We are a university research group that inspects concrete road tunnels during night closures. We need a self-propelled robotic lift arm that photographs and scans the lining and then gauges cracks by ultrasound, so that nobody works at height.

1. Reach: touch the lining up to 10 m above the road, and walls 6 m to either side of the machine's centreline.
2. Arm: carry 10 kg at a flange to ISO 9409-1-50-4-M6. Its elbow must be able to move clear of cable trays while the tool stands still.
3. Crack gauge: hold our two 54 kHz transducers (30 mm shank, 62 mm long) about 85 mm apart. Press each on rough concrete with 10 to 20 N. Scan crack width over 15 x 15 mm.
4. Instruments: carry our 3D scanner (5 kg, 240 x 200 x 100 mm, 3/8 inch tripod thread) and four cameras that can be aimed at the lining. Their platform stays level within 1 degree.
5. Travel: 1 m/s, and 4% gradients. It must pass 1.4 m doors and stow under 2.6 m high.
6. Mass: aim for 5 t. Our trailer takes 6 t at most.
7. Power: 48 V battery, enough for a 5 hour closure. Recharge within 16 hours from 230 V through a 16 A IEC 60309 inlet.
8. Safety: any stop button halts all motion. The ground crew can lower the machine when its control computer is dead.
9. Surroundings: damp, dusty tunnels at 0 to 35 °C.
10. Two machines a year, at about €220,000 each in parts and labour.

Our own fabrication and machine workshop will build it with two technicians. Its lathe takes nothing over 400 mm across, and there is no money for hard tooling.

# The design

**Ten metres up from a machine that fits a door**

Two load cases rule the layout: the tool at the crown, and the boom level over the side, where the wheels have least to stand on. A scissor lift gives height but no outreach past the kerb, so I take a boom on a turret.

The boom pivots 2,010 mm above the road. Two stacked parallelograms with 820 mm links raise that pivot almost straight up, by 2 × 820 × (sin 70° + sin 12°) = 1,882 mm. The boom's nose pin lies 3,120 mm out, one telescope stage adds 1,750 mm, and a 1,220 mm jib follows. With boom at 75°, jib at 72° and arm upright, the gauge reaches 11.6 m. Without the riser that is 9.7 m, and without the telescope 9.9 m, both short.

A longer boom could replace the riser. But with the elbow bent at a right angle, to leave it room to work, the gauge sits 0.48 m lower. The boom would then need about 0.8 m more, and that costs stability. I allow 250 kg for the loaded instrument head. Fully out and level, it hangs 6.0 m outside the wheel line. With 110 kg of jib parts at 4.8 m and the booms' share, about 2.3 t·m tries to tip the machine. Two iron counterweights of about 1.1 t each, the chassis and the turret give about 2.9 t·m back. The longer boom would add 360 kg × 0.8 m = 0.3 t·m to the load and use up about half the margin, so I keep the riser.

Solid counterweights would add about a tonne and break the trailer limit. The foundry also pours no wall over 60 mm. So I core them from the hidden inner face, leaving 32 mm walls and 52 mm ribs.

**Moving and holding the boom**

Cylinders at 200 bar suit slow, heavy axes, and load-holding valves lock the riser, boom, telescope and jib without power. The 80 mm lift cylinder pushes 100 kN on a 0.40 m lever with the boom level, so 40 kN m. Fully out, the boom asks about 28.

The riser is tighter. About 950 kg rising 1.6 m per radian asks 950 × 9.81 × 1.6 = 15 kN m. At the bottom its cylinder has a lever of only 0.18 m, which gives 18 kN m. The lever then grows to about 0.30 m, and is still 0.25 m at the top.

The inner boom is a 160 x 120 x 5 box in S355. Where it leaves the outer boom it carries about 15 kN m on a section modulus of 125 cm³, so 120 MPa. It slides on acetal pads near its corners, close to the webs. Shims under the pads take up the tolerance of bought tube.

For levelling I could use a sensor and a valve alone, but then a dead computer would tip the instruments as the boom comes down. Instead a 45/25 master cylinder at the boom's root feeds a 63/35 cylinder at its nose in a closed circuit. Both have an area ratio of 0.69 and sweep 520 cm³, which should hold the platform within half a degree. A trim valve and an inclinometer correct leakage.

**Chassis**

The two driven wheels are bought 48 V units with spring brakes. At 245°/s on 559 mm tyres they give 1.2 m/s. Their rated 500 N m each makes 3.6 kN at the road. A 4% gradient with 2% rolling drag asks 0.06 × 5,400 × 9.81 = 3.2 kN.

The steered wheels share one 50 mm cylinder and a tie rod of 40 x 20 bar. The rod buckles at about 105 kN, and the cylinder pushes 39 kN.

Eight 6 V, 350 Ah lead-acid batteries make 48 V and 16.8 kWh. Lithium would be lighter, but weight low in the chassis steadies the machine and the price aim favours lead. The batteries sit in two boxes under the turret, which swing out on hinge screws so that the cells lift straight out.

**An arm with a spare axis**

Six axes fix the elbow once the tool is placed. A seventh, a roll in the upper arm, lets it swing clear of a tray. The links are 450 and 480 mm, and the flange lies 1,010 mm from the shoulder.

Ten kilograms at that reach ask 99 N m. With the arm's own weight and the 3 kg gauge I estimate 215 N m at the shoulder, against 151 rated and 232 peak. The elbow comes to about 97 N m, against 75 and 100. Larger joints would put more mass on the end of the boom, so in the model stretched poses are brief and then held on the brakes.

Each joint is a bought 100:1 strain-wave reducer and a frameless motor in turned aluminium cases. At the wrist, motor and reducer together are 74 mm long, and the fork is 80 mm wide inside, of which the bearing opposite takes 9 mm. That motor therefore sits 195 mm back, in the stem of the wrist's fork, and drives by toothed belt.

**Touching concrete without spoiling the echo**

Each transducer sits in a soft rubber cushion, so it can tilt onto the wall. Its aluminium holder slides on an acetal post, so no metal carries sound from sender to receiver.

The sprung width tip stands 238 mm from the flange, four feet stand at 235 and the pads at 231. The tip scans first, on two crossed stages of ±10 mm, with the pads still clear. The arm then pushes until the feet are home after 10 mm, which presses each pad in by 6 mm. The spring gives 0.81 N/mm × (12 + 6) mm = 14.6 N.

**Building two a year**

At this number, plate that is cut, folded and welded needs no tooling, so chassis, turret, riser and instrument frame are mainly made that way. Pivots are bored in line after welding, because welding pulls them out of line. The 451 mm wheel rims are too large for the lathe, so they are rolled, welded and ground to size.

The arm's hollow links are sand-cast A356 with milled seats, which needs only patterns and cores. Their caps are printed nylon, and the turret covers are thermoformed ABS. Cylinders, wheel drives, slewing drive, rotator, computers and sensors are bought.

**Leads that must follow every joint**

Hoses and leads rise through the slewing drive's 180 mm bore. A welded lug stops the turret at 177.5° either way, before it winds them off. Energy chains serve the riser and telescope, and free loops cross the boom's pivot. Inside the arm's roll joints between base and wrist, guide tubes that turn with the slow output keep the leads off the spinning rotor shafts.

Stop buttons and both safety scanners act on a two-channel relay. It drops the traction and pump contactors and removes torque from the arm, camera and stage drives. For lowering, the ground panel has its own converter, feeds the valve coils directly and starts a separate 48 V pump.

The two-channel relay doesn't reach that pump. So every stop, radio included, has a third break contact, which drops two relays in the panel: one cuts the pump, the other the panel's valve feed. The radio receiver runs off the panel's converter, as a dead 24 V supply would otherwise block lowering.

**Order of work**

The chassis is welded first and gets its axles, wheels and batteries. Slewing drive, turret, riser and boom follow, then hydraulics, counterweights and cabinet. The instrument frame and each arm joint are built on the bench. The gauge, the camera head and the cables go on last.

**Check against the brief**

1. Reach: met, 11.6 m up and 8.0 m sideways. Stability rests on estimated masses and must be tested with a proof load. Its sum is also for level ground. The tilt switch allows 4.5°, which takes 5.4 × sin 4.5° = 0.42 t·m of the 0.6 in hand for each metre that the centre of mass lies above the road. That height must be worked out before release, and the switch set to suit.
2. Arm: flange and free elbow met. The 10 kg is to be tested: by estimate it stays just under peak torque, with 97 of 100 N m at the elbow, and with the gauge off, the wrist's peak of 14.5 N m bears it only while its centre lies within about 60 mm of the flange. Holding it stretched out on the motors is missed. The pitch joints, and the two rolls between them, which bear the same loads when elbow or wrist is bent sideways, must grow until their rated torque covers these loads and their own added weight. Tipping, riser and levelling must be summed again with that weight.
3. Gauge: met by calculation, with 84 mm spacing, 14.6 N and a 20 x 20 mm scan. Echo quality is to be tested.
4. Instruments: scanner and four cameras are carried. Levelling is to be tested. Half a degree is expected, but with boom and jib level the cylinder at the boom's nose needs (250 × 2.1 + 110 × 0.9) × 9.81 / 0.103 = 59 kN of the 62 it can push. With the boom 5° below level it would need 63, so that pose is missed. That cylinder must get an 80 mm bore, to push 100 kN, and the master (80/63)² = 1.6 times its area. With a 57 mm bore and 5 mm walls the master is then 67 mm thick, so the 58 mm between the boom's lug and the riser's upper link must be widened. All this levels only along the boom. Across it nothing corrects the 2.3° of a 4% gradient, so there the 1 degree is missed: the frame needs a second tilt axis, or the chassis levelling jacks, with their weight in the same sums. The cameras' acrylic box hangs on the friction of its screws, so their tightening matters. Should they work loose, a slack 2 mm steel wire, threaded through both sides under the middle shelf, ties the box to the yoke.
5. Travel: met, 1.2 m/s and 4%. Width is 1,220 mm over the turret plate, and height about 2.33 m with the boom level and the jib folded down.
6. Mass: the 5 t aim is missed, at an estimated 5.4 t. The 6 t limit leaves 0.6 t, but the larger joints, cylinders and housings, and the second tilt axis or jacks, eat into that, so the finished machine must be weighed before it is trailered. Will 5.4 t do? Less iron would cost stability.
7. Power: 48 V is met. The 350 Ah hold for a 20-hour drain; over 5 hours the batteries give about 290. Using 80% of that allows 290 × 48 × 0.8 / 5 = 2.2 kW on average, to be tested. At 0 °C it is about a fifth less, 1.8 kW, against which the loads of a closure have yet to be summed. The 16 A IEC 60309 inlet is fitted, and the charger draws about 8 A from it. Recharging at 25 A takes about 11 hours with losses, but the current tapers off toward the end, so the 16 hours are to be tested.
8. Safety: met by its circuits. Two contacts in each stop halt all normal motion, and the third halts emergency lowering, whose pump has a circuit of its own. Lowering without the computer is provided. A radio transmitter that is flat or out of range blocks it too, so the ground crew keeps a charged spare. Stops and lowering are both to be tested before use.
9. Surroundings: partly missed. The turret's cabinet is sealed, but the inverter draws outside air through its box, and the computers on the instrument frame stand in an open rack under a skirted tray, which sheds drips but not dust. Inverter and rack need sealed housings with heat exchangers, whose size and weight have to be worked out, and tipping, riser and levelling summed again with them. The charger, contactor and fuse box under the chassis's slotted lid, and the cameras in their open box, need sealing too. Operation at 0 °C and at 35 °C is to be tested.
10. Cost: not costed. Lead-acid cells, cut plate, printed caps and bought drives serve it. Some 400 different pieces are a heavy load for two technicians. Parts must be priced and their hours summed, against €220,000 and two machines a year, before anything is ordered.

The thin margins of the riser at the bottom and of the levelling cylinder are the first things I would measure. A loaded battery box also sags by an estimated 2 mm when swung out, so a ramp with 10 mm of rise leads it back onto its ledge.

**Not yet fit to raise its head**

The model that follows has none of the changes asked for in points 2, 4 and 9. Larger arm joints, levelling cylinders, levelling across the boom and sealed housings all hold up its release. Until the joints are in, the arm carries the gauge alone, and only in trials.

design.py (build123d, millimetres) builds the pieces and their assembly, and ends with product, the parts list, where each made piece names the folder of its shop programs. Part 1 of 6:

FILE: design.py
"""Tunnel inspection robot: a battery boom lift that carries a seven-axis arm, a camera head and an ultrasonic crack tool."""
import contextlib
import functools
import math
from collections import namedtuple

from build123d import *


# ---- Pose, degrees
SLEW, RISER, BOOM_UP, JIB_UP, ROTATOR = 7, -12, 5, -43, -10
ARM_TURN, SHOULDER, ELBOW, WRIST, PAN, TILT = 180, -36, 129, 87, 180, 48

# ---- Chassis: the boom points along +y, the steered wheels are at -y
PLATE, THIN_PLATE, LID = 20, 10, 5
AXLE_Y, TYRE_D, TYRE_W, TYRE_OUT = 790, 559, 178, 595
AXLE_Z, TYRE_BORE, BAND_T = TYRE_D / 2, 17.75 * 25.4, 6  # the steel base band of a 22 x 7 x 17.75 press-on tyre
RIM_D, RIM_T, RIM_STOCK, RIM_LEAD = 451, 10, 0.5, 3
RIM_BORE = RIM_D + 2 * (RIM_STOCK - RIM_T)
DISC_T, HUB_FACE, HUB_PILOT, WHEEL_PCD = 12, 513, 150, 190
BELLY, DECK_Z, RAIL_Z, END_Y = 90, 450, 510, 1030
MID_X, TAIL_X, DRIVE_X = 245, 195, 370  # inner faces of the side plates
REAR_Y, FRONT_Y, TAIL_Y, NOSE_Y = -430, 350, -870, 910
DRIVE_D, DRIVE_PCD = 170, 215
SCANNER_STAND, SCANNER_SHIFT = 100, 25
KING_X, KING_GAP, YOKE_X, STEER_ARM = 400, 156, 55, (38, 150)
STEER_BASE, STEER_Z, STEER_RANGE = (100, -640), 410, (-35, 27)
STEER_LUGS, CLEVIS_POST, POST_D = (STEER_Z - 32 - PLATE, STEER_Z + 36), (30, 86), 50
TIE_W, TIE_GAP, STEER_EYE_R = 40, 28, 34  # the tie rod's bar, and the clevis that each of its eyes lies in
BOX_X, BOX_Y, BOX_Z, BOX_T = (282, 590), (-435, 300), (130, 535), 3
BOX_HINGE, BOX_EARS, BOX_LOCK, EAR_R, EAR_T = (567, 325), (160, 435), (305, -460), 23, 15
HINGE_PLATE_T, LEDGE_REACH, RAMP, RAMP_Y = 6, 25, (70, 10), -405
BATTERY, BATTERY_POST, BATTERY_PITCH = (296, 178, 340), 26, 180  # BCI group 902 (J305), 366 over its posts
SLEW_D, SLEW_H, SLEW_PCD, HOSE_WAY = 500, 90, 330, 180
SLEW_RANGE, HORN_W, TOOTH_W, STOP_SPAN, STOP_T, STOP_GAP = 177.5, 100, 18, (400, 480), 12, 3  # a lug under the turret meets a horn of the rear bulkhead either way

# ---- Turret: (y, z) in its side view
TURRET_Z, TURRET_R, WALL_X, WALL_TOP, BACK_Y = DECK_Z + PLATE + SLEW_H, 610, 185, 1880, -600
FLOOR_Z, SKIN_X, SKIN_TOP, SKIN_SHOULDER, SKIN_CREASE = TURRET_Z + PLATE, WALL_X + PLATE, 1900, 1750, 740
WEIGHT_PLAN = [(150, -612), (340, -565), (490, -420), (575, -205), (575, 60)]
COVER_PLAN = [(575, -60), (575, 205), (370, 475), (150, 500)]
WEIGHT_MID, WEIGHT_PITCH, WEIGHT_SEAT = 1275, 350, 295
WEIGHT_BOLTS = [(y, WEIGHT_MID + k * WEIGHT_PITCH) for k, y in enumerate((-470, -525, -470), -1)]
WEIGHT_WALL, WEIGHT_RIB, WEIGHT_SLOTS = 32, 52, range(-8, 7)  # cored from the hidden inner face, as the foundry pours no wall over 60
WEIGHT_DOWELS, WEIGHT_EYE = [(-150, WEIGHT_MID + k * WEIGHT_PITCH) for k in (-1, 1)], (350, -250)
COVER_T, COVER_SEAM, LATCH_AT, LATCH_BEZEL, LATCH_TRAVEL = 3.4, 6, (125, 1130), (80, 44), 18
COVER_HINGES, COVER_POST = (850, 1450), (30, 40, 3)
HINGE_SWING, HINGE_LEAF, HINGE_FOOT = {"Door": 90, "Cover": 90}, 7, 13.5  # from the pin to each leaf's seat
PANEL_WINDOW = (65, 185, 1220, 1560)
CABINET, CABINET_Z, CABINET_T, DOOR_DEPTH, CABINET_RAIL = (800, 1000, 280), 1340, 2, 18, 40
CABINET_BOLTS, DOOR_GAP, CABINET_LIP = (640, 760), 4.5, 38
TOP_BOX, PLINTH_W, PLINTH_H, TOP_BOX_AT, TOP_BOX_T, TOP_RIM = (270, 470, 300), 130, 105, (-130, -232), 3, 30
VENT_W, VENT_GAP = 14, 7  # air comes in by slots in the floor, and leaves under the rim of the lid

# ---- Riser: two parallelograms about the mid pivot, tied by a timing link
LINK, RISER_SWING, BOSS_D, EYE_R = 820, 82, 70, 55
M1, M2, M3, M4 = (400, 700), (340, 1020), (340, 1540), (400, 1790)
BOOM_PIN, MID_FRONT, PIVOT_BACK = (-500, 2010), 510, -560
FRAME_X, FRAME_T, LINK_X, ARM_X = 150, 15, 125, 52  # inner faces of pivot frames, links and arms
WEB_T, WEB_Y, WEB_END, WEBS = 6, 50, LINK - 55, {"Long": 710, "Short": 235}  # close the arms into boxes; the short one leaves the lower arm open over its cylinder
RISER_FOOT, RISER_LEVER, TIMING_LOW, TIMING_HIGH = (250, 645), 300, (940, 0), (66, 100)
MASTER_FOOT = (-340, 1810)  # from here the master cylinder keeps the leveller within half a degree

# ---- Boom: (along, up) from its pivot
BOOM_RANGE, STROKE = (-5, 75), 1750
OUTER, INNER, BOOM_MID = (200, 160, 6), (160, 120, 5), -50
OUTER_SPAN, INNER_SPAN = (50, 2680), (150, 2880)
LIFT_PIN, NOSE_PIN = (770, -220), (3120, 40)
TELE_FOOT, TELE_EYE, LEVEL_FOOT = (100, -55), (2200, -55), (2610, -55)
PAD, PAD_PITCH, PAD_SHIM = (140, 25, 12), 80, 1.5  # shims of 0 to 3 take up the tubes' tolerance, to 0.5 of play a side
COLLAR, COLLAR_T = 25, 15
CHAIN_X, CHAIN, TRAY_SPAN, CHAIN_TURN, PUSH_SPAN = 125, (60, 34), (1120, 2380), 1330, (1560, 2850)

# ---- Leveller and jib: (forward, up) from the nose pin
LEVEL_PIN, JIB_LOW, JIB_GAP, JIB, JIB_RANGE = (78, -104), (140, -190), 270, 1220, (-67, 72)
LEVEL_X, JIB_X, JIB_TUBE, JIB_TAIL, SMALL_BOSS_D, SLEEVE_D = 72, 84, (70, 40, 4), 58, 56, 44
JIB_BAR, DOME_POST, DOME_SEAT, DOME_PCD = (36, 25), (80, 40, 3), (180, 160), 112  # the slim lower links; the dome camera's post and plate
ROTATOR_AHEAD, ROTATOR_H, ROTATOR_SHIM = 150, 354, 2  # shims of 0 to 4 fill the welded forks

# ---- Equipment frame: from the rotator's axis and the frame's underside
FRAME_W, FRAME_H, FRAME_BACK, FRAME_FRONT, FRAME_DROP = 640, 640, 175, 1000, 140
RAIL, POST_Y, SHELF_Z, TRAY_Z, TRAY_T, SHELF_T, BACK_T = 30, 775, 440, 580, 10, 3, 5
SKIRT, TRAY_FRONT = 62, FRAME_FRONT + 5
SENSOR_BRACKET, SENSOR_X = (86, 84, 34), FRAME_W / 2 - 40  # width, reach and the height of its front
POST_X, POST_BOLTS = FRAME_W / 2 - 1.5 * RAIL, (60, 230, 390, 540)
DECK_W, DECK_H, DECK_SPAN, DECK_T = 190, 165, (-20, 560), 4
SCANNER_Y, PAN_Y, ARM_Y = 55, 390, 840
YOKE_W, YOKE_BAR, YOKE_GAP, YOKE_T, YOKE_H, TRUNNION_Z, PAN_BASE_H = 360, 50, 40, 5, 250, 210, 30
CAMERA_BOX, ACRYLIC_T, CAMERA_PITCH = (200, 150, 160), 6, 80

# ---- Arm: z runs along each link, y is its pitch axis
SHOULDER_Z, UPPER_ARM, FOREARM, FLANGE_Z, FLANGE_T = 315, 450, 480, 65, 15
BASE_D, BASE_H, BASE_PCD, BASE_DOWEL, ROLL_3, ROLL_5, CHEEK, CAST_WALL = 184, 185, 214, 6, 300, 215, 18, 6
TAIL, BELT_SPAN, PULLEY_D = 135, 195, 24
# Four sizes of servo joint, each with a flat 100:1 strain-wave unit that bears the rated torque for good and the peak at each start
Servo = namedtuple("Servo", "d h pcd m out_d out_pcd out_m out_n pilot dowel case stator gap stack shaft way bearing brake resolver lead rated peak speed amps gear_grams motor_grams")
SERVOS = {"Shoulder": Servo(112, 36, 100, 5, 84, 66, 8, 6, 24, 6, 88, 80, 48, 24, 25, 21, "6805", 16, 10, 5, 151, 232, 57, 8, 1700, 1700),
          "Elbow": Servo(86, 30, 76, 4, 64, 50, 6, 6, 20, 5, 66, 60, 36, 24, 17, 15, "6803", 14, 9, 4, 75, 100, 114, 4, 800, 800),
          "Forearm": Servo(70, 30, 62, 3, 52, 34, 5, 6, 16, 3, 44, 37, 25, 18, 15, 13, "6802", 10, 8, 3.5, 10, 14.5, 360, 2, 750, 230),
          "Wrist": Servo(56, 20, 48.5, 3, 40, 22, 4, 4, 12, 3, 41, 37, 24, 16, 12, 8, "6801", 10, 8, 3.5, 7.7, 14.5, 360, 2, 230, 230)}
RATIO, EFFICIENCY, PILOT_H, CAP_IN, BELT_TAKE_UP = 100, 0.7, 4, 5, 0.75
GUIDES = {"Shoulder": (20, 0.5), "Elbow": (14, 0.5), "Forearm": (12, 0.5)}  # tube and wall that keep the leads off the rotor shafts of the roll joints
BEARINGS = {"6801": (12, 21, 5), "6802": (15, 24, 5), "6803": (17, 26, 5), "6805": (25, 37, 7)}
SEAT_PLAY, WAVE_GAP, RESOLVER_LEAD = 0.012, 0.6, 3  # the rotors' outer rings slide in H6 seats, and a wave spring in the cap loads both bearings
STUB_SEAT, BOND = BEARINGS["6805"][1] - 0.02, 0.05  # BOND: play of hubs that are set with retaining compound
# Forks: inner half width, cheek radius, lower centre of the cheek, slot floor, root face, cover height, servo below, cable way
Fork = namedtuple("Fork", "half r low floor root cover below way")
FORKS = {"Shoulder": Fork(74, 64, -55, -88, BASE_H + 1 - SHOULDER_Z, 28, "Shoulder", 18),
         "Elbow": Fork(64, 50, -88, -108, ROLL_3 - UPPER_ARM, 26, "Elbow", 13),
         "Wrist": Fork(40, 39, -205, -150, ROLL_5 - FOREARM, 24, "Forearm", 12)}
STUB_D, STUB_PCD, STUB_WAY, CABLE_DROP = 38, 48, 18, 13

# ---- Crack tool: z points at the wall
ADAPTER_D, TOOL_PCD, TOOL_RECESS, TOOL_DOWEL = 63, 50, (31.5, 6), 6  # flange ISO 9409-1-50-4-M6
ADAPTER_H, ADAPTER_SPIGOT, TOOL_PLATE_T = 18, 20, 10
STAGE, STAGE_H, STAGE_HOLES, STAGE_TRAVEL = 60, 20, (24, 50), 10
TOOL_FRAME, TOOL_FRAME_Z, TOOL_BAR, TOOL_T, TOOL_EDGE, STRUT_X, LEG_H = (250, 182), 137, 16, 4, 24, 37, 55
TOOL_BODY, BODY_WALL, BODY_EARS = (146, 100, 92), 2, (74, 120)
PROBE_GAP, PROBE_BAR_T, HOLDER_H, TRANSDUCER_D = 84, 8, 112, 30
# The tip meets the wall first, then the feet; the width is scanned there, with the pads 4 clear. The arm then pushes on until the feet are home, and each pad is pressed by 6, with 15 N.
PROBE_TRAVEL, TIP_TRAVEL, FOOT_TRAVEL, CUP_DEPTH, CUSHION_T = 10, 16, 10, 22, 3
PROBE_POST_D, PROBE_GUIDE, PROBE_SPRING = 10, (42, 72), dict(wire=1, outer=14.5, active_coils=5, free_length=40, fitted_length=28)
BOARD, BOARD_HOLES, BOARD_Z = (80, 60, 1.6), (72, 52), 8

# ---- Pins (diameter, width over the plates) and bosses (pin, width over the bushes' flanges); king and master pins also serve the lift and steering cylinders
PINS = {"Turret": (40, 2 * SKIN_X), "Riser": (40, 2 * (FRAME_X + FRAME_T)), "Lug": (40, 2 * (ARM_X + PLATE)), "King": (40, 190),
        "Foot": (50, 2 * (FRAME_X + FRAME_T)), "Master": (30, FRAME_X + FRAME_T - ARM_X), "Tie": (30, TIE_GAP + 2 * PLATE),
        "Boom": (30, OUTER[1] + 2 * THIN_PLATE), "Inner": (30, INNER[1]), "Leveller": (30, 2 * (LEVEL_X + THIN_PLATE)), "Jib": (30, 2 * (JIB_X + JIB_TUBE[1]))}
BOSSES = {"Turret": (40, 2 * WALL_X - 1), "Riser": (40, 2 * FRAME_X - 1), "Timing": (40, 2 * ARM_X - 1), "King": (40, KING_GAP - 1), "Link": (50, 27),
          "Nose": (30, 2 * LEVEL_X - 1), "Jib": (30, 2 * JIB_X - 1), "Stub": (30, 27)}
PIN_SIZES, CROSS_PINNED, CROSS_PIN_OUT = {"Heavy": 50, "Large": 40, "Small": 30}, ("Inner", "Jib"), 4.5
PIN_NAMES, SPRING_PINS = {d: name for name, d in PIN_SIZES.items()}, {"Long": (5, 45), "Short": (2, 8)}
BUSH_L, BUSH_WALL, BUSH_FLANGE, KEEPER_T, KEEPER_REACH = 25, 3, 2, 5, 25

# ---- Bought units that are screwed to a plate: thread, pattern of their feet, how many screws
FEET = {"Charger": (8, 240, 160, 4), "Traction controller": (6, 200, 130, 4), "Contactor": (6, 44, 30, 2), "Junction box": (6, 160, 200, 2), "Encoder interface": (6, 100, 80, 2),
        "Battery isolator": (5, 56, 56, 4), "Mains inlet": (5, 60, 60, 4), "Fuse box": (6, 80, 60, 2), "Fuse block": (5, 130, 70, 2), "Mains panel": (4, 110, 60, 2),
        "Reflector laser": (6, 70, 40, 2), "Safety scanner": (5, 110, 100, 4), "Steering valve": (8, 200, 40, 2), "Flow valve": (5, 44, 0, 2), "Steering encoder": (4, 28, 28, 2), "Oil tank": (8, 200, 300, 4),
        "Pump unit": (8, 100, 240, 4), "Auxiliary pump": (8, 50, 140, 2), "Valve block": (8, 160, 260, 4), "Ground panel": (6, 140, 280, 4), "Tilt switch": (5, 50, 30, 2),
        "Main controller": (5, 260, 200, 4), "Safety relay": (4, 30, 80, 2), "Converter": (4, 160, 80, 2), "Network switch": (4, 130, 70, 2), "Inverter": (6, 160, 340, 4),
        "Router": (4, 180, 70, 2), "Stop box": (4, 40, 100, 2), "Tower computer": (5, 140, 360, 4), "Arm driver": (5, 160, 340, 4), "Vision computer": (4, 200, 100, 2),
        "DC supply": (4, 120, 100, 2), "Terminal box": (5, 110, 160, 2), "Camera": (3, 20, 26, 2), "Lamp": (4, 0, 36, 2), "Beacon": (5, 50, 0, 2), "Jib valve": (8, 44, 100, 4), "Tool interface": (4, 40, 70, 2), "Shelf scanner": (4, 40, 0, 2), "Tool camera": (3, 22, 0, 2), "Tool socket": (3, 22, 0, 2)}
SHORTEST = {3: 12, 8: 25}  # the shortest cap screws of these threads that the robot uses
ON_DRIVE_FLOOR = [("Charger", -190, 530), ("Traction controller", 180, 480), ("Contactor", 150, 630), ("Fuse box", 290, 630)]
ON_DRIVE_LID = [("Junction box", 240, 780), ("Encoder interface", -220, 840), ("Reflector laser", 0, 860)]
ISOLATOR_AT, INLET_AT = ((s * 290, 440) for s in (-1, 1))  # on the drive end plate
ON_END_PLATE, ON_TAIL_LID = [("Safety scanner", 0, 310), ("Mains inlet", *INLET_AT)], [("Steering valve", 0, -740), ("Flow valve", -165, -790), ("Flow valve", 165, -790)]
ON_BULKHEAD = {"Left": [("Oil tank", 0, 290), ("Pump unit", -45, -260), ("Auxiliary pump", 105, -260)], "Right": [("Ground panel", -55, 250), ("Valve block", 20, -200), ("Tilt switch", -110, -460)]}
IN_CABINET = [("Main controller", -150, 180), ("Network switch", 200, 240), ("Converter", -180, -60), ("Converter", -180, -210), ("Safety relay", 200, 40),
              ("Fuse block", 40, -300), ("Contactor", -190, -430), ("Contactor", 110, -170), ("Mains panel", 150, 380)]
ON_CABINET = [("Router", 160, 125), ("Stop box", 440, 0)]
ON_FLOOR = [("Tower computer", 70, 740), ("Arm driver", -145, 740)]
ON_SHELF = [("Vision computer", 70, 890), ("DC supply", -170, 890), ("Network switch", 160, 420)]
ON_BACK = [("Terminal box", x, 420) for x in (-185, 185)]
PULSER_AT, INTERFACE_AT = (-150, 620), (-255, 708)
# Grommets: hole and sheet
GROMMETS = {"Battery": (26, BOX_T), "Deck": (30, DECK_T), "Frame": (60, BACK_T)}
# The cabinet's sealed entries: hole, and the cables that each one grips
SEALS = {"Left roof": (63, (7, 6, 6, 6, 7, 7)), "Middle roof": (63, (12, 12, 8, 16)), "Right roof": (63, (6, 4, 4, 7, 7, 7, 7)),
         "Left floor": (63, (8,)), "Middle floor": (63, (16, 16, 12, 8)), "Right floor": (63, (12, 8)), "Side": (40, (12, 12))}

STEEL, SHEET, PIN_STEEL, ALU, ALU_SHEET, ALU_CAST = "structural steel S355", "steel DC01", "alloy steel 42CrMo4", "aluminium 6061-T6", "aluminium 5052-H32", "aluminium A356"
BLUE, GREY, WHITE, BLACK, IVORY, GREEN = "#1670c8 paint", "#8c8d92 paint", "#eceef0 paint", "#1d1d20 paint", "#e4e6e0 paint", "#35b892 plastic"
DARK, YELLOW, RED, PALE, ZINC, BRIGHT = "black plastic", "#f2cf12 plastic", "#c0281e plastic", "#cfd0cc paint", "zinc steel", "aluminium"
TRIPOD = 9.525  # 3/8-16 UNC
PITCH = {TRIPOD: 25.4 / 16, 2.5: 0.45, 3: 0.5, 4: 0.7, 5: 0.8, 6: 1, 8: 1.25, 10: 1.5, 12: 1.75, 16: 2, 20: 2.5}
CLEAR = {2.5: 2.9, 3: 3.4, 4: 4.5, 5: 5.5, 6: 6.6, 8: 9, 10: 11, 12: 13.5, 16: 17.5, 20: 22}
CAP_HEAD = {2.5: 4.5, 3: 5.5, 4: 7, 5: 8.5, 6: 10, 8: 13, 10: 16}
PILOT, TAPPING = 2.2, 9.5  # hole and length of the 2.9 tapping screws in nylon
HEX_HEAD = {6: (10, 4), 8: (13, 5.3), 10: (16, 6.4), 12: (18, 7.5), 16: (24, 10), 20: (30, 12.5)}
LOCK_NUT = {6: (10, 5.2, 7), 8: (13, 6.8, 9.2)}
UP, DOWN, EAST, WEST, NORTH, SOUTH = (0, 0, 1), (0, 0, -1), (1, 0, 0), (-1, 0, 0), (0, 1, 0), (0, -1, 0)
CUT = Mode.SUBTRACT


# ---- Places worked out from the sizes
def swung(point, angle, about=(0, 0)):
    c, s = math.cos(math.radians(angle)), math.sin(math.radians(angle))
    return about[0] + point[0] * c - point[1] * s, about[1] + point[0] * s + point[1] * c


def heading(a, b):
    return math.degrees(math.atan2(b[1] - a[1], b[0] - a[0]))


T1, T2 = (swung((-LINK, 0), RISER, m) for m in (M1, M2))
U3, U4 = (swung((-LINK, 0), -RISER, m) for m in (M3, M4))
TIMING_A, TIMING_B = swung(TIMING_LOW, RISER, T2), swung(TIMING_HIGH, 180 - RISER, M3)
NOSE_AT = swung(NOSE_PIN, BOOM_UP, BOOM_PIN)
JIB_HIGH = (JIB_LOW[0], JIB_LOW[1] + JIB_GAP)
STEER_EYE = (STEER_ARM[0] - KING_X, STEER_ARM[1] - AXLE_Y)

# Cylinders: bore, rod, the pins at foot and eye, the eyes' spans along them, the length between the pins at each end of travel and as drawn, stop tube, half width of the valve block
# Master and Level have the same ratio of areas, 0.69, and each sweeps 520 cm3.
Ram = namedtuple("Ram", "bore rod pins foot eye lengths stop block", defaults=(0, 16))
LIFT_LENGTHS, MASTER_LENGTHS = ([math.dist(foot, swung(LIFT_PIN, a, BOOM_PIN)) for a in (*BOOM_RANGE, BOOM_UP)] for foot in (U4, MASTER_FOOT))
RAMS = {"Steering": Ram(50, 25, (30, 30), (-31, 35), (-31, 35), [math.dist(STEER_BASE, swung(STEER_ARM, a, (-KING_X, -AXLE_Y))) for a in (*STEER_RANGE, 0)]),
        "Riser": Ram(80, 45, (40, 40), (-51, 51), (-51, 51), [math.dist(RISER_FOOT, swung((RISER_LEVER, 0), a, T2)) for a in (RISER, RISER + RISER_SWING, RISER)]),
        "Lift": Ram(80, 45, (50, 40), (-121, 121), (-51, 51), LIFT_LENGTHS),
        "Master": Ram(45, 25, (30, 40), (-27, 54), (-27, 25), MASTER_LENGTHS),
        "Telescope": Ram(50, 40, (30, 30), (-72, 72), (-53, 53), [TELE_EYE[0] - TELE_FOOT[0] + s for s in (0, STROKE, 0)], 150),
        "Level": Ram(63, 35, (30, 30), (-53, 53), (-71, 71), [math.dist(LEVEL_FOOT, swung(LEVEL_PIN, -a, NOSE_PIN)) for a in (*BOOM_RANGE[::-1], BOOM_UP)], 0, 36),
        "Jib": Ram(50, 30, (30, 30), (-55, 55), (-55, 55), [math.dist((0, -JIB_GAP), swung((JIB, 0), a)) for a in (*JIB_RANGE, JIB_UP)])}
MASTER_X, PISTON, GLAND, OIL_BAR = 95, 35, 35, 200


# ======== The list of pieces, and the features that they are built from
PIECES, MAKERS, NOTED = {}, {}, []


def listed(name, kinds, entry):
    """Enters a piece, or one of each kind, in the list. Its shape is built once, and carries the holes, bends and profiles noted on the way."""
    def enter(make):
        @functools.wraps(make)
        @functools.cache
        def build(*kind):
            NOTED.clear()
            part = make(*kind)
            part.label, part.features = " ".join((*kind, name)), list(NOTED)
            return part
        for kind in [(k,) for k in kinds] or [()]:
            PIECES[" ".join((*kind, name))] = {key: value(*kind) if callable(value) else value for key, value in entry.items()}
            MAKERS[" ".join((*kind, name))] = functools.partial(build, *kind)
        return build
    return enter


def made(name, material, finish, kinds=()):
    return listed(name, kinds, dict(folder=lambda *kind: "_".join((*kind, name)).lower().replace(" ", "_"), material=material, finish=finish))


def bought(name, what, finish, grams, kinds=(), **more):
    return listed(name, kinds, dict(bought=what, finish=finish, grams=grams, **more))


def circle(pcd, count, start=0, at=(0, 0)):
    return [swung((pcd / 2, 0), start + 360 * k / count, at) for k in range(count)]


def corners(w, h, at=(0, 0)):
    return [(at[0] + i * w / 2, at[1] + j * h / 2) for i, j in ((1, 1), (-1, -1), (-1, 1), (1, -1))]


def on_z(points, z):
    return [(x, y, z) for x, y in points]


def on_y(points, y):
    return [(x, y, z) for x, z in points]


def on_x(points, x):
    return [(x, y, z) for y, z in points]


def both(half):
    """An outline that is symmetric about x = 0, from its right half."""
    return [*half, *((-p[0], *p[1:]) for p in reversed(half))]


def outline(points):
    """A face through corners (x, y) or (x, y, radius)."""
    face = Face(Wire.make_polygon([(*p[:2], 0) for p in points]))
    for p in points:
        if len(p) > 2 and p[2]:
            face = face.fillet_2d(p[2], [face.vertices().sort_by_distance((*p[:2], 0))[0]])
    return face


def rectangle(x0, x1, y0, y1, r=0):
    return outline([(x0, y0, r), (x1, y0, r), (x1, y1, r), (x0, y1, r)])


def lobes(*circles):
    """The face inside a band laid anticlockwise round circles (x, y, radius); a negative radius is a hollow."""
    lines = []
    for (x, y, r), (u, v, q) in zip(circles, (*circles[1:], circles[0])):
        normal = heading((x, y), (u, v)) - math.degrees(math.acos((r - q) / math.dist((x, y), (u, v))))
        lines.append(Edge.make_line(swung((r, 0), normal, (x, y)), swung((q, 0), normal, (u, v))))
    arcs = [Edge.make_tangent_arc(a @ 1, a % 1, b @ 0) for a, b in zip(lines, (*lines[1:], lines[0])) if (a @ 1 - b @ 0).length > 1e-4]
    return Face(Wire(lines + arcs))


def pad(face, z0, z1, on=Plane.XY, mode=Mode.ADD):
    extrude(on.offset(z0) * face, z1 - z0, dir=on.z_dir, mode=mode)


def block(x0, x1, y0, y1, z0, z1, r=0, mode=Mode.ADD):
    pad(rectangle(x0, x1, y0, y1, r), z0, z1, mode=mode)


def rounds(d, z0, z1, at=((0, 0),), on=Plane.XY, mode=Mode.ADD):
    add([Solid.make_cylinder(d / 2, z1 - z0, Plane(on.from_local_coords((*p, z0)), on.x_dir, on.z_dir)) for p in at], mode=mode)


def spun(profile, on=Plane.XY):
    """The solid that a profile (radius, height, corner radius) sweeps about a plane's z."""
    return Solid.revolve(Plane.XZ * outline(profile), 360, Axis.Z).moved(Location(on))


def turned(profile, on=Plane.XY, mode=Mode.ADD):
    NOTED.append(dict(kind="profile", face=outline(profile)))
    add(spun(profile, on), mode=mode)


def drilled(d, points, along, depth, blind=False, **more):
    NOTED.extend(dict(kind="hole", d=d, at=tuple(p), along=tuple(along), depth=depth, blind=blind, **more) for p in points)
    add([Solid.make_cylinder(d / 2, depth, Plane(p, z_dir=along)) for p in points], mode=CUT)


def tapped(m, points, along, depth, blind=True):
    """Threads at their major diameter; a blind one has three pitches of core hole under it."""
    drilled(m, points, along, depth, blind, tap=PITCH[m])
    if blind:
        add([Solid.make_cylinder((m - PITCH[m]) / 2, depth + 3 * PITCH[m], Plane(p, z_dir=along)) for p in points], mode=CUT)


def sunk(m, points, along, depth, sink):
    """Holes for cap screws, counterbored by sink."""
    drilled(CLEAR[m], points, along, depth)
    drilled(CAP_HEAD[m] + 1, points, along, sink, True, flat=True)


def slotted(w, points, reach, z0, z1):
    """Milled slots that run reach either way along x."""
    NOTED.append(dict(kind="slot", w=w, points=points, reach=reach, span=(z0, z1)))
    for x, y in points:
        pad(lobes((x - reach, y, w / 2), (x + reach, y, w / 2)), z0, z1, mode=CUT)


def bored(d, at, along, depth, lead=0.5, **more):
    """A seat that is finished by the boring head, with its lead-in."""
    NOTED.append(dict(kind="seat", d=d, at=at, along=along, depth=depth, lead=lead, **more))
    add(spun([(0, 0), (d / 2 + lead, 0), (d / 2, lead), (d / 2, depth), (0, depth)], Plane(at, z_dir=along)), mode=CUT)


def cast_body(*solids):
    NOTED.extend(dict(kind="body", solid=s) for s in solids)
    add(solids)


def cored(*solids):
    NOTED.extend(dict(kind="core", solid=s) for s in solids)
    add(solids, mode=CUT)


def sleeve(outer, inner, z0, z1):
    rounds(outer, z0, z1)
    rounds(inner, z0, z1, mode=CUT)


def flanges(edges, t, height):
    """Folds sheet up through 90 degrees at each edge (a, b) of a base that lies on its left; the inside radius is 1.5 t."""
    r = 1.5 * t
    for a, b in edges:
        along = (Vector(b) - Vector(a)).normalized()
        side = Plane(a, x_dir=(along.Y, -along.X, 0), z_dir=-along)
        section = Face(Wire([Edge.make_tangent_arc((0, 0), (1, 0), (r + t, r + t)), *Wire.make_polygon([(r + t, r + t), (r + t, height), (r, height), (r, r + t)], close=False).edges(),
                             Edge.make_tangent_arc((r, r + t), (0, -1), (0, t)), Edge.make_line((0, t), (0, 0))]))
        pad(section, -math.dist(a, b), 0, side)
        NOTED.append(dict(kind="bend", a=a, b=b, radius=r))


def channel(w, y0, y1, t, height, sides=(1, -1)):
    """Sheet w wide over its flanges, which run along y."""
    x = w / 2 - 2.5 * t
    block(-x if -1 in sides else -w / 2, x if 1 in sides else w / 2, y0, y1, 0, t)
    flanges([((x, y0), (x, y1)) if s > 0 else ((-x, y1), (-x, y0)) for s in sides], t, height)


def box_section(size, x0, x1, y=0):
    """Rectangular tube along x: its size along y, along z, and its wall (0 for bar)."""
    w, h, wall = size
    NOTED.append(dict(kind="section", w=w, h=h, wall=wall, span=(x0, x1), y=y))
    pad(rectangle(y - w / 2, y + w / 2, -h / 2, h / 2, 2 * wall), x0, x1, Plane.YZ)
    if wall:
        pad(rectangle(y - w / 2 + wall, y + w / 2 - wall, wall - h / 2, h / 2 - wall, wall), x0, x1, Plane.YZ, CUT)


def keeper_screw(d, x, y, angle):
    return swung((d / 2 + KEEPER_REACH, 0), angle, (x, y))


def pin_holes(d, pins, t):
    """A hole in a plate for each pin (x, y, direction of its keeper), drilled in line after welding, and the thread for the keeper's bolt."""
    drilled(d, on_z([p[:2] for p in pins], t), DOWN, t, in_line=True)
    tapped(8, on_z([keeper_screw(d, *p) for p in pins], t), DOWN, t, False)


def feet(unit, x=0, y=0):
    _, w, h, count = FEET[unit]
    return corners(w, h, (x, y))[:count]


def seats(units, t):
    for unit, x, y in units:
        drilled(CLEAR[FEET[unit][0]], on_z(feet(unit, x, y), t), DOWN, t)


def case(unit, w, h, depth, r=4):
    """The housing of a bought unit, on z = 0, with its tapped feet."""
    block(-w / 2, w / 2, -h / 2, h / 2, 0, depth, r)
    tapped(FEET[unit][0], on_z(feet(unit), 0), UP, max(2.2 * FEET[unit][0], SHORTEST.get(FEET[unit][0], 0) - 3))


def ribs(count, pitch, x, y, z, axis=0):
    """Cooling slots or bays: a row of cuts, each the box x, y, z, along an axis."""
    steps = [[(k - (count - 1) / 2) * pitch * (i == axis) for i in range(3)] for k in range(count)]
    add([Solid.make_box(x[1] - x[0], y[1] - y[0], z[1] - z[0], Plane((x[0] + a, y[0] + b, z[0] + c))) for a, b, c in steps], mode=CUT)


ALONG_Y = Plane((0, 0, 0), (1, 0, 0), (0, 1, 0))  # its z is +y, its y is -z


# ======== Standard parts
def make_screw(m, length, hexagon):
    with BuildPart() as part:
        rounds(m, -length, 0)
        if hexagon:
            pad(outline(circle(HEX_HEAD[m][0] / math.cos(math.pi / 6), 6)), 0, HEX_HEAD[m][1])
        else:
            rounds(CAP_HEAD[m], 0, m)
            pad(outline(circle(0.92 * m, 6)), m / 2, m, mode=CUT)
    return part.part


def make_nut(m):
    flats, height, collar = LOCK_NUT[m]
    with BuildPart() as part:
        pad(outline(circle(flats / math.cos(math.pi / 6), 6)), 0, height)
        rounds(0.9 * flats, height, collar)
        rounds(m, 0, collar, mode=CUT)
    return part.part


def make_dowel(d, length):
    with BuildPart() as part:
        turned([(0, 0), (0.4 * d, 0), (d / 2, d / 10), (d / 2, length - d / 10), (0.4 * d, length), (0, length)])
    return part.part


@listed("Set screw", (), dict(bought="ISO4026 M3x5"))
def make_set_screw():
    with BuildPart() as part:
        rounds(3, -5, 0)
        pad(outline(circle(1.7, 6)), -2, 0, mode=CUT)
    return part.part


@bought("spring pin", lambda k: "spring pin ISO 8752 {} x {}".format(*SPRING_PINS[k]), "blackened steel", lambda k: round(SPRING_PINS[k][0] ** 2 * SPRING_PINS[k][1] / 250, 1), SPRING_PINS, material="spring steel")
def make_spring_pin(kind):
    d, length = SPRING_PINS[kind]
    with BuildPart() as part:
        turned([(0.3 * d, -length), (0.4 * d, -length), (d / 2 + 0.02, 0.2 * d - length), (d / 2 + 0.02, 0), (0.3 * d, 0)])
    return part.part


@listed("Tapping screw", (), dict(bought=f"TAPPING 2.9x{TAPPING}"))
def make_tapping_screw():
    with BuildPart() as part:
        turned([(0, -TAPPING), (0.3, -TAPPING), (1.45, 2.3 - TAPPING), (1.45, 0), (2.75, 0), (2.75, 1.4), (1.8, 2.4), (0, 2.4)])
    return part.part


@bought("Tripod screw", "socket head screw 3/8-16 UNC x 5/8", "blackened steel", 18, material=PIN_STEEL, threads=[dict(male=True, d=TRIPOD, pitch=PITCH[TRIPOD], to=[0, 0, -16], **{"from": [0, 0, 0]})])
def make_tripod_screw():
    with BuildPart() as part:
        turned([(0, -16), (TRIPOD / 2, -16), (TRIPOD / 2, 0), (7.1, 0), (7.1, TRIPOD), (0, TRIPOD)])
        pad(outline(circle(9.2, 6)), 5, TRIPOD, mode=CUT)
    return part.part


def seal_holes(kind):
    hole, cables = SEALS[kind]
    return [*(circle(hole / 2 + 2 if hole > 50 else 16, min(len(cables), 6)) if len(cables) > 1 else ()), (0, 0)]


@bought("seal", lambda k: f"membrane cable entry grommet IP66 for a hole of {SEALS[k][0]}, pierced for {len(SEALS[k][1])}", "#8a8c8e rubber", 25, SEALS, material="TPE")
def make_seal(kind):
    r, t = SEALS[kind][0] / 2, CABINET_T
    with BuildPart() as part:
        turned([(0, -3), (r - 1, -3), (r + 0.8, -1), (r + 0.8, 0), (r, 0), (r, t), (r + 4, t), (r + 4, t + 4, 2), (0, t + 4)])
        for d, p in zip(SEALS[kind][1], seal_holes(kind)):
            rounds(d, -3, t + 4, [p], mode=CUT)
    return part.part


@bought("grommet", lambda k: "rubber grommet for a hole of {} in {} mm sheet".format(*GROMMETS[k]), "black rubber", 6, GROMMETS, material="rubber EPDM")
def make_grommet(kind):
    r, t = GROMMETS[kind][0] / 2, GROMMETS[kind][1]
    with BuildPart() as part:
        turned([(r - 2.5, -2, 1), (r + 0.8, -2), (r + 0.8, 0), (r, 0), (r, t), (r + 3, t), (r + 3, t + 2, 1), (r - 2.5, t + 2, 1)])
    return part.part


def raceway(number, play=0):
    bore, d, w = BEARINGS[number]
    r = (bore + 0.32 * (d - bore)) / 2 + play
    return [(r - 0.1, 0), (r - 0.1, 0.4 * w - play), (r + 0.4, 0.4 * w - play), (r + 0.4, 0.6 * w + play), (r - 0.1, 0.6 * w + play), (r - 0.1, w)]


@listed("outer ring", BEARINGS, dict(bought=lambda k: f"BEARING {k}", finish="steel"))
def make_outer_ring(number):
    _, d, w = BEARINGS[number]
    with BuildPart() as part:
        turned([*raceway(number, 0.05), (d / 2, w), (d / 2, 0)])
    return part.part


@listed("inner ring", BEARINGS, dict(bought=lambda k: f"BEARING {k}", finish="steel"))
def make_inner_ring(number):
    bore, _, w = BEARINGS[number]
    with BuildPart() as part:
        turned([*raceway(number), (bore / 2, w), (bore / 2, 0)])
    return part.part


@bought("wave spring", lambda k: f"wave spring for the outer ring of bearing {k}, strip 0.25, 1.6 high when free, {BEARINGS[k][1]} N at {WAVE_GAP}", "blackened steel", lambda k: BEARINGS[k][1] / 100, BEARINGS, material="spring steel", flexible=True)
def make_wave_spring(number):
    with BuildPart() as part:
        sleeve(BEARINGS[number][1] - 0.3, BEARINGS[number][1] - 3, 0, WAVE_GAP + 0.2)
    return part.part


@bought("bush", lambda k: f"flanged composite plain bush {PIN_SIZES[k]} x {PIN_SIZES[k] + 2 * BUSH_WALL} x {BUSH_L}", "bronze", 70, PIN_SIZES, material="phosphor bronze")
def make_bush(kind):
    r = PIN_SIZES[kind] / 2
    with BuildPart() as part:
        turned([(r, -BUSH_L), (r + BUSH_WALL, -BUSH_L), (r + BUSH_WALL, 0), (r + 8, 0), (r + 8, BUSH_FLANGE), (r, BUSH_FLANGE)])
    return part.part


SHOULDER_L = 16


@bought("Shoulder screw", f"shoulder screw 20 x {SHOULDER_L}, M16", "blackened steel", 200, material=PIN_STEEL, threads=[dict(male=True, d=16, pitch=2, to=[0, 0, -18], **{"from": [0, 0, 0]})])
def make_shoulder_screw():
    with BuildPart() as part:
        turned([(0, -18), (8, -18), (8, 0), (9.95, 0), (9.95, SHOULDER_L), (15, SHOULDER_L), (15, SHOULDER_L + 14), (0, SHOULDER_L + 14)])
        pad(outline(circle(11.5, 6)), SHOULDER_L + 7, SHOULDER_L + 14, mode=CUT)
    return part.part


# Concealed hinges about z: the fixed leaf stands on y = -HINGE_FOOT, the moving one lies under y = HINGE_LEAF and swings toward +y until its heel meets the other
HINGE_SCREWS = [(30, HINGE_LEAF, z) for z in (-12, 12)]


def hinge_name(kind, half):
    return (f"{half} half of a concealed lift-off" if kind == "Door" else "concealed") + f" steel hinge that opens {HINGE_SWING[kind]} degrees"


def hinge_span(kind):
    """The door's hinges hang with z downward, and have no lower knuckle."""
    return -20, 8 if kind == "Door" else 20


def sector(r, start, end):
    return Face(Wire([Edge.make_three_point_arc(*(swung((r, 0), a) for a in (start, (start + end) / 2, end))), *Wire.make_polygon([swung((r, 0), end), (0, 0), swung((r, 0), start)], close=False).edges()]))


@bought("hinge foot", lambda kind: hinge_name(kind, "pin"), ZINC, 40, HINGE_SWING, material=STEEL)
def make_hinge_foot(kind):
    with BuildPart() as part:
        rounds(10, -8, 8)
        rounds(5, *hinge_span(kind))
        pad(sector(11, -25, 10), -8, 8)
        block(9.5, 16, -HINGE_FOOT, 0.5, -20, 20)
    return part.part


@bought("hinge leaf", lambda kind: hinge_name(kind, "socket"), ZINC, {"Door": 24, "Cover": 100}.get, HINGE_SWING, material=STEEL)
def make_hinge_leaf(kind):
    with BuildPart() as part:
        pad(sector(HINGE_LEAF - 0.4, 80, 335 - HINGE_SWING[kind]), *hinge_span(kind))
        rounds(11, *hinge_span(kind))
        block(0, 16, 3, HINGE_LEAF, *hinge_span(kind))
        if kind == "Cover":
            block(16, 38, 1, HINGE_LEAF, -20, 20)
            block(-HINGE_FOOT / math.sin(math.radians(HINGE_SWING[kind])), 0, 0, HINGE_LEAF, -20, 20)  # its tail comes down on the post
            tapped(4, HINGE_SCREWS, SOUTH, HINGE_LEAF - 1, False)
        rounds(10.2, -8.1, 8.1, mode=CUT)
        pad(sector(7, -25 - HINGE_SWING[kind], 30), -8.1, 8.1, mode=CUT)
        rounds(5.1, -20, 20, mode=CUT)
    return part.part


# ======== Pins, keepers, bosses and cylinders
@made("pin", PIN_STEEL, ZINC, PINS)
def make_pin(kind):
    (d, width), head = PINS[kind], KEEPER_T + 4
    r, foot = d / 2 - 0.04, -width - (11 if kind in CROSS_PINNED else 2)
    with BuildPart() as part:
        turned([(0, foot), (r - 1, foot), (r, foot + 2), (r, head - 1), (r - 1, head), (0, head)])
        if kind in CROSS_PINNED:
            drilled(SPRING_PINS["Long"][0], [(r, 0, -width - CROSS_PIN_OUT)], WEST, 2 * r)
        if kind == "King":
            tapped(8, [(0, 0, foot)], UP, 14)  # the steering encoder's magnet
    return part.part


@made("keeper", STEEL, ZINC, PIN_SIZES)
def make_keeper(kind):
    d = PIN_SIZES[kind]
    with BuildPart() as part:
        pad(lobes((0, 0, d / 2 + 7), (*keeper_screw(d, 0, 0, 0), 13)), 0, KEEPER_T)
        rounds(d + 0.2, 0, KEEPER_T, mode=CUT)
        rounds(CLEAR[8], 0, KEEPER_T, [keeper_screw(d, 0, 0, 0)], mode=CUT)
    return part.part


@made("boss", STEEL, BLUE, BOSSES)
def make_boss(kind):
    """A tube about z = 0 with a seat for a bush at each end, bored in line after welding; the short ones take one bush."""
    d, width = BOSSES[kind]
    short = width < 2 * BUSH_L
    r, seat, end = (SMALL_BOSS_D if d == 30 else BOSS_D) / 2, d / 2 + BUSH_WALL, BUSH_L / 2 if short else width / 2 - BUSH_FLANGE
    rough = seat - 0.4
    middle = [] if short else [(rough, end - BUSH_L - 1), (d / 2 + 1, end - BUSH_L - 1), (d / 2 + 1, BUSH_L + 1 - end), (rough, BUSH_L + 1 - end)]
    with BuildPart() as part:
        turned([(seat + 0.5, -end), (r - 0.5, -end), (r, 0.5 - end), (r, end - 0.5), (r - 0.5, end), (seat + 0.5, end), (rough, end - 0.9), *middle, (rough, 0.9 - end)])
        for way in (1,) if short else (1, -1):
            bored(2 * seat, (0, 0, way * end), (0, 0, -way), BUSH_L + (not short), in_line=True)
    return part.part


def ram_name(kind):
    ram = RAMS[kind]
    return f"hydraulic cylinder {ram.bore}/{ram.rod} x {ram.lengths[1] - ram.lengths[0]:.0f}, {OIL_BAR} bar, double-acting, with " + RAM_EXTRAS.get(kind, "load-holding valve")


RAM_EXTRAS = {"Steering": "cross relief valve", "Master": "cross relief valve", "Telescope": "load-holding valve, stop tube and nose guide"}


def ram_sizes(kind):
    """Radius of the foot's eye and of the barrel, and where the bore starts and ends."""
    ram = RAMS[kind]
    start = ram.pins[0] / 2 + 26
    return ram.pins[0] / 2 + 11, ram.bore / 2 + (7.5 if ram.bore > 70 else 5), start, start + PISTON + ram.stop + ram.lengths[1] - ram.lengths[0]


@bought("barrel", ram_name, BLACK, lambda k: round(RAMS[k].bore * (ram_sizes(k)[3] + 140) / (4 if RAMS[k].bore > 70 else 7.5), -2), RAMS, material=STEEL)
def make_barrel(kind):
    """Along x from the foot pin, with its gland and wiper, the valve block that takes both hoses, and the pipe from there to the rod's side."""
    ram, (eye, r, start, end) = RAMS[kind], ram_sizes(kind)
    with BuildPart() as part:
        turned([(0, eye - 6), (min(r, 18), eye - 6), (min(r, 18), eye + 2), (r, eye + 6), (r, end + GLAND - 8), (r - 3, end + GLAND - 8), (r - 3, end + GLAND), (ram.rod / 2 + 0.05, end + GLAND),
                (ram.rod / 2 + 0.05, end), (ram.bore / 2, end), (ram.bore / 2, start), (0, start)], Plane.YZ)
        rounds(2 * eye, *ram.foot)
        block(start + 15, start + 85, -r - 24, -ram.bore / 2 - 1, -ram.block, ram.block)
        rounds(10, start + 80, end, [(-r - 4, 0)], Plane.YZ)
        block(end - 12, end + 4, -r - 11, -ram.bore / 2 - 1, -7, 7)
        rounds(ram.pins[0] + 0.04, *ram.foot, mode=CUT)
    return part.part


@bought("rod", ram_name, "chrome", lambda k: round(RAMS[k].rod ** 2 * RAMS[k].lengths[0] / 160 + 900, -2), RAMS, material=STEEL)
def make_rod(kind):
    """Along -x from the rod eye to the piston."""
    ram, d = RAMS[kind], RAMS[kind].pins[1]
    piston = ram_sizes(kind)[2] - ram.lengths[0]
    front = piston + PISTON + ram.stop
    with BuildPart() as part:
        turned([(0, piston), (ram.bore / 2 - 0.05, piston), (ram.bore / 2 - 0.05, front), (ram.rod / 2, front), (ram.rod / 2, -d / 2 - 2), (0, -d / 2 - 2)], Plane.YZ)
        rounds(d + 22, *ram.eye)
        rounds(d + 0.04, -100, 100, mode=CUT)
    return part.part


@bought("Nose guide", ram_name("Telescope"), "white plastic", 200, material="acetal (POM)")
def make_nose_guide():
    """Slides in the inner boom and halves the cylinder's free length, so that it buckles at 110 kN."""
    _, r, _, end = ram_sizes("Telescope")
    high, wide, middle = INNER[0] / 2 - INNER[2] - 1.5, INNER[1] / 2 - INNER[2] - 1.5, BOOM_MID - TELE_FOOT[1]
    with BuildPart() as part:
        for face in (rectangle(middle - high, middle + high, -20, 20, 5), rectangle(-32, 32, -wide, wide, 5), rectangle(-40, 40, -40, 40, 25)):
            pad(face, end + 6, end + GLAND - 8, Plane.YZ)
        rounds(2 * r - 0.06, end, end + GLAND, on=Plane.YZ, mode=CUT)
    return part.part


# ======== Chassis. Side plates are drawn in (y, z), cross plates in (x, z)
LID_SCREWS = {"Drive": corners(2 * DRIVE_X + PLATE, 340, (0, 700)), "Tail": corners(2 * TAIL_X + PLATE, 240, (0, -720))}
YOKE_BOLTS = corners(110, 70)


@made("Mid side", STEEL, BLUE)
def make_mid_side():
    with BuildPart() as part:
        block(REAR_Y, FRONT_Y, BELLY, DECK_Z, 0, PLATE)
    return part.part


@made("Mid floor", STEEL, BLUE)
def make_mid_floor():
    with BuildPart() as part:
        block(-MID_X, MID_X, REAR_Y, FRONT_Y, 0, PLATE)
        rounds(SLEW_PCD + 60, 0, PLATE, mode=CUT)  # reaches the slewing bolts
    return part.part


@made("Deck", STEEL, BLUE)
def make_deck():
    with BuildPart() as part:
        block(-MID_X - PLATE, MID_X + PLATE, REAR_Y - PLATE, FRONT_Y + PLATE, 0, PLATE)
        block(-HORN_W / 2 - 1, HORN_W / 2 + 1, REAR_Y - PLATE, REAR_Y + 1, 0, PLATE, mode=CUT)  # for the stop's horn
        rounds(HOSE_WAY, 0, PLATE, mode=CUT)
        rounds(CLEAR[20], 0, PLATE, circle(SLEW_PCD, 8, 22.5), mode=CUT)
    return part.part


@made("Rear bulkhead", STEEL, BLUE)
def make_rear_bulkhead():
    horn = [(HORN_W / 2, DECK_Z), (HORN_W / 2, DECK_Z + 2 * PLATE, 10), (TOOTH_W / 2, TURRET_Z - STOP_T - STOP_GAP, 5), (TOOTH_W / 2, TURRET_Z - STOP_GAP)]
    with BuildPart() as part:
        block(-MID_X - PLATE, MID_X + PLATE, BELLY, DECK_Z, 0, PLATE)
        pad(outline(both(horn)), 0, PLATE)  # stands through the deck, and stops the turret
        block(-90, 90, 250, 340, 0, PLATE, 30, CUT)
    return part.part

@made("Front bulkhead", STEEL, BLUE)
def make_front_bulkhead():
    wing = BOX_X[1] - THIN_PLATE
    with BuildPart() as part:
        pad(outline(both([(DRIVE_X + PLATE, BELLY), (DRIVE_X + 60, BOX_Z[0]), (wing, BOX_Z[0]), (wing, RAIL_Z), (MID_X + 65, RAIL_Z), (MID_X + 65, DECK_Z, 10)])), 0, PLATE)
        block(-120, 120, 250, 380, 0, PLATE, 30, CUT)
    return part.part


@made("Corner post", STEEL, BLUE)
def make_corner_post():
    with BuildPart() as part:
        pad(outline([(0, BOX_Z[0]), (90, BOX_Z[0], 10), (90, RAIL_Z, 30), (0, RAIL_Z)]), 0, THIN_PLATE)
    return part.part


def end_outline(root, way):
    return outline([(root, BELLY), (way * (END_Y - 100), BELLY, 20), (way * END_Y, BELLY + 95, 20), (way * END_Y, RAIL_Z - 85, 20), (way * (END_Y - 120), RAIL_Z, 20), (root, RAIL_Z)])


@made("Drive side", STEEL, BLUE)
def make_drive_side():
    with BuildPart() as part:
        pad(end_outline(FRONT_Y + PLATE, 1), 0, PLATE)
        rounds(DRIVE_D + 2, 0, PLATE, [(AXLE_Y, AXLE_Z)], mode=CUT)
        rounds(CLEAR[16], 0, PLATE, circle(DRIVE_PCD, 6, 30, (AXLE_Y, AXLE_Z)), mode=CUT)
        tapped(8, [(y, RAIL_Z, PLATE / 2) for _, y in LID_SCREWS["Drive"][:2]], SOUTH, 16)
    return part.part


@made("Tail side", STEEL, BLUE)
def make_tail_side():
    with BuildPart() as part:
        pad(end_outline(REAR_Y - PLATE, -1), 0, PLATE)
        block(-725, -595, 140, 195, 0, PLATE, 12, CUT)  # tie rod
        block(-735, -575, STEER_LUGS[0] + PLATE, STEER_LUGS[1], 0, PLATE, 12, CUT)  # steering cylinder
        pad(lobes((-955, 250, 14), (-955, 330, 14)), 0, PLATE, mode=CUT)  # tie-down eye
        tapped(8, [(y, RAIL_Z, PLATE / 2) for _, y in LID_SCREWS["Tail"][:2]], SOUTH, 16)
    return part.part


@made("Drive floor", STEEL, BLUE)
def make_drive_floor():
    with BuildPart() as part:
        block(-DRIVE_X, DRIVE_X, FRONT_Y + PLATE, NOSE_Y + THIN_PLATE, 0, PLATE)
        seats(ON_DRIVE_FLOOR, PLATE)
    return part.part


@made("end plate", STEEL, lambda k: BLACK if k == "Drive" else BLUE, LID_SCREWS)
def make_end_plate(end):
    half = DRIVE_X if end == "Drive" else TAIL_X
    with BuildPart() as part:
        block(-half, half, BELLY + PLATE, RAIL_Z - 4, 0, THIN_PLATE)
        rounds(40, 0, THIN_PLATE, [(0, 450)], mode=CUT)
        if end == "Drive":
            seats([*ON_END_PLATE, ("Battery isolator", *ISOLATOR_AT)], THIN_PLATE)
            rounds(50, 0, THIN_PLATE, [ISOLATOR_AT, INLET_AT], mode=CUT)
    return part.part


@made("Scanner stand", STEEL, BLACK)
def make_scanner_stand():
    with BuildPart() as part:
        channel(160, -75, 75, 4, SCANNER_STAND)
        seats([("Safety scanner", 0, 0)], 4)
    return part.part


LID_SLOT, LID_SLOT_Y = (45, 21), {"Drive": 740, "Tail": -600}  # half length between its centres, and radius


def lid_slot(grown=0, y=0):
    return lobes(*((s * LID_SLOT[0], y, LID_SLOT[1] + grown) for s in (-1, 1)))


@bought("Edge guard", "rubber edge guard for 5 mm plate, sold by the metre", "black rubber", 20, material="rubber EPDM")
def make_edge_guard():
    with BuildPart() as part:
        for grown, z0, z1 in ((0.8, -2, 0), (0, 0, LID), (3, LID, LID + 2)):
            pad(lid_slot(grown), z0, z1)
        pad(lid_slot(-2.5), -2, LID + 2, mode=CUT)
    return part.part


@made("lid", STEEL, BLUE, LID_SCREWS)
def make_lid(end):
    half, span, units = (DRIVE_X, (480, NOSE_Y + 15), ON_DRIVE_LID) if end == "Drive" else (TAIL_X, (TAIL_Y - 10, -560), ON_TAIL_LID)
    with BuildPart() as part:
        block(-half - PLATE - 2, half + PLATE + 2, *span, 0, LID, 10)
        rounds(CLEAR[8], 0, LID, LID_SCREWS[end], mode=CUT)
        pad(lid_slot(y=LID_SLOT_Y[end]), 0, LID, mode=CUT)
        seats(units, LID)
    return part.part


@made("Axle beam", STEEL, BLUE)
def make_axle_beam():
    with BuildPart() as part:
        box_section((100, 140, 8), -TAIL_X, TAIL_X)
    return part.part


@made("Axle lug", STEEL, BLUE)
def make_axle_lug():
    root = TAIL_X + PLATE - KING_X
    with BuildPart() as part:
        pad(lobes((0, 0, 50), (root, 70, 0), (root, -70, 0)), 0, PLATE)
        rounds(BOSS_D + 0.2, 0, PLATE, mode=CUT)
    return part.part


@made("Axle gusset", STEEL, BLUE)
def make_axle_gusset():
    with BuildPart() as part:
        pad(outline([(0, 0), (98, 0), (98, 50), (20, 145), (0, 145)]), 0, PLATE)
    return part.part


@made("Encoder arm", STEEL, BLUE)
def make_encoder_arm():
    """Holds the steering encoder over the right kingpin."""
    root = TAIL_X + PLATE - KING_X
    with BuildPart() as part:
        pad(outline([(27, 27, 12), (-27, 27, 12), (-27, -PLATE / 2, 8), (root, -PLATE / 2), (root, -50), (27, -50, 30)]), 0, LID)
        rounds(24, 0, LID, mode=CUT)
        seats([("Steering encoder", 0, 0)], LID)
    return part.part


def yoke_outline():
    """About the kingpin, with the wheel toward -x and the steering arm toward +y."""
    return lobes((5, -5, 52), (*STEER_ARM, STEER_EYE_R), (-25, 100, -18), (-YOKE_X, 72, 0), (-YOKE_X, -72, 0))


@made("Yoke lug", STEEL, BLUE)
def make_yoke_lug():
    with BuildPart() as part:
        pad(yoke_outline(), 0, PLATE)
        pin_holes(40, [(0, 0, 90)], PLATE)
        pin_holes(30, [(*STEER_ARM, -90)], PLATE)
    return part.part


@made("Steering arm", STEEL, BLUE)
def make_steering_arm():
    """The left yoke's upper lug: with post and strap it holds the cylinder's pin in double shear."""
    with BuildPart() as part:
        pad(yoke_outline(), 0, PLATE)
        pin_holes(40, [(0, 0, 90)], PLATE)
        drilled(30, [(*STEER_ARM, PLATE)], DOWN, PLATE, in_line=True)
    return part.part


@made("post", STEEL, BLUE, YOKE_POSTS := {"Clevis": STEER_LUGS[1] - AXLE_Z - KING_GAP / 2 - PLATE, "Tie": TIE_GAP})
def make_post(kind):
    r, height = POST_D / 2, YOKE_POSTS[kind]
    with BuildPart() as part:
        turned([(0, 0), (r - 4, 0), (r, 4), (r, height - 4), (r - 4, height), (0, height)])  # bevelled for the welds
    return part.part


@made("Clevis strap", STEEL, BLUE)
def make_clevis_strap():
    with BuildPart() as part:
        pad(lobes((*CLEVIS_POST, POST_D / 2 + 8), (*STEER_ARM, STEER_EYE_R)), 0, PLATE)
        pin_holes(30, [(*STEER_ARM, -90)], PLATE)
    return part.part


@made("Yoke plate", STEEL, BLUE)
def make_yoke_plate():
    with BuildPart() as part:
        block(-85, 85, -KING_GAP / 2 - PLATE - 12, KING_GAP / 2 + PLATE + 12, 0, PLATE, 12)
        rounds(CLEAR[16], 0, PLATE, YOKE_BOLTS, mode=CUT)
    return part.part


@made("Tie rod", STEEL, BLACK)
def make_tie_rod():
    """Welded between two bushed bosses. It buckles at 105 kN; the steering cylinder gives 39."""
    end = -STEER_EYE[0] - SMALL_BOSS_D / 2 + 6
    with BuildPart() as part:
        block(-end, end, -TIE_W / 2, TIE_W / 2, 0, PLATE)
        rounds(SMALL_BOSS_D + 0.2, 0, PLATE, [(s * STEER_EYE[0], 0) for s in (1, -1)], mode=CUT)
    return part.part


@made("Steering lug", STEEL, BLUE)
def make_steering_lug():
    with BuildPart() as part:
        pad(lobes((0, 0, 36), (TAIL_X - STEER_BASE[0], -60, 0), (TAIL_X - STEER_BASE[0], 60, 0)), 0, PLATE)
        pin_holes(30, [(0, 0, 0)], PLATE)
    return part.part


# ---- Wheels and hubs: z points outward from the face that the wheel is bolted to
WHEEL_SPAN = (TYRE_OUT - TYRE_W - HUB_FACE, TYRE_OUT - HUB_FACE)
DRIVE_UNIT = "electric wheel drive: 48 V 3.3 kW motor, spring brake, 49:1 planetary hub on taper rollers, 2000 count encoder"
HUB_UNIT = "wheel hub unit 2500 kg: flanged spindle, taper roller bearings, seal and cap"


TYRE_UNIT = "solid press-on tyre 22 x 7 x 17.75, non-marking, on its steel base band"


@bought("Tyre band", TYRE_UNIT, "#8a847c paint", 9000, material=STEEL)
def make_tyre_band():
    with BuildPart() as part:
        sleeve(TYRE_BORE + 2 * BAND_T, TYRE_BORE, *WHEEL_SPAN)
    return part.part


@bought("Tyre", TYRE_UNIT, "#ddd2bd rubber", 13000, material="rubber NR")
def make_tyre():
    (z0, z1), r, bore, lugs = WHEEL_SPAN, TYRE_D / 2, TYRE_BORE / 2 + BAND_T, 32
    groove = outline([(-5, 0), (5, 0), (5, 48), (17, 70), (17, 96), (9, 96), (9, 72), (-5, 50)])
    with BuildPart() as part:
        turned([(bore, z0), (r - 24, z0), (r, z0 + 10, 14), (r, z1 - 10, 14), (r - 24, z1), (bore, z1)])
        for z, way, start in ((z0, 1, 0), (z1, -1, 180 / lugs)):
            cutter = Solid.extrude(Plane((r - 9, 0, z), (0, way, 0), (1, 0, 0)) * groove, (12, 0, 0))
            add([cutter.rotate(Axis.Z, start + 360 * k / lugs) for k in range(lugs)], mode=CUT)
    return part.part


@made("Wheel rim", STEEL, "#a8a094 paint")
def make_wheel_rim():
    """A rolled ring, ground after welding for the press fit of the tyre's band."""
    (z0, z1), r = WHEEL_SPAN, RIM_D / 2
    with BuildPart() as part:
        turned([(RIM_BORE / 2, z0), (r - RIM_LEAD, z0), (r, z0 + RIM_LEAD), (r, z1 - RIM_LEAD), (r - RIM_LEAD, z1), (RIM_BORE / 2, z1)])
    return part.part


@made("Wheel disc", STEEL, "#8a847c paint")
def make_wheel_disc():
    with BuildPart() as part:
        rounds(RIM_BORE - 0.4, 0, DISC_T)
        rounds(HUB_PILOT + 0.4, 0, DISC_T, mode=CUT)
        rounds(CLEAR[16], 0, DISC_T, circle(WHEEL_PCD, 6), mode=CUT)
    return part.part


@bought("Drive motor", DRIVE_UNIT, BLACK, 38000, material=STEEL)
def make_drive_motor():
    seat = DRIVE_X + PLATE - HUB_FACE
    with BuildPart() as part:
        turned([(0, seat - 350), (29, seat - 350), (29, seat - 315), (70, seat - 315), (70, seat - 265), (DRIVE_D / 2, seat - 265, 6), (DRIVE_D / 2, seat), (125, seat), (125, seat + 26),
                (80, seat + 30), (80, seat + 50), (45, seat + 50), (45, 10), (0, 10)])
        block(-25, 25, 60, 80, seat - 312, seat - 268, 5)
        tapped(16, on_z(circle(DRIVE_PCD, 6, 30), seat), UP, 25, False)
    return part.part
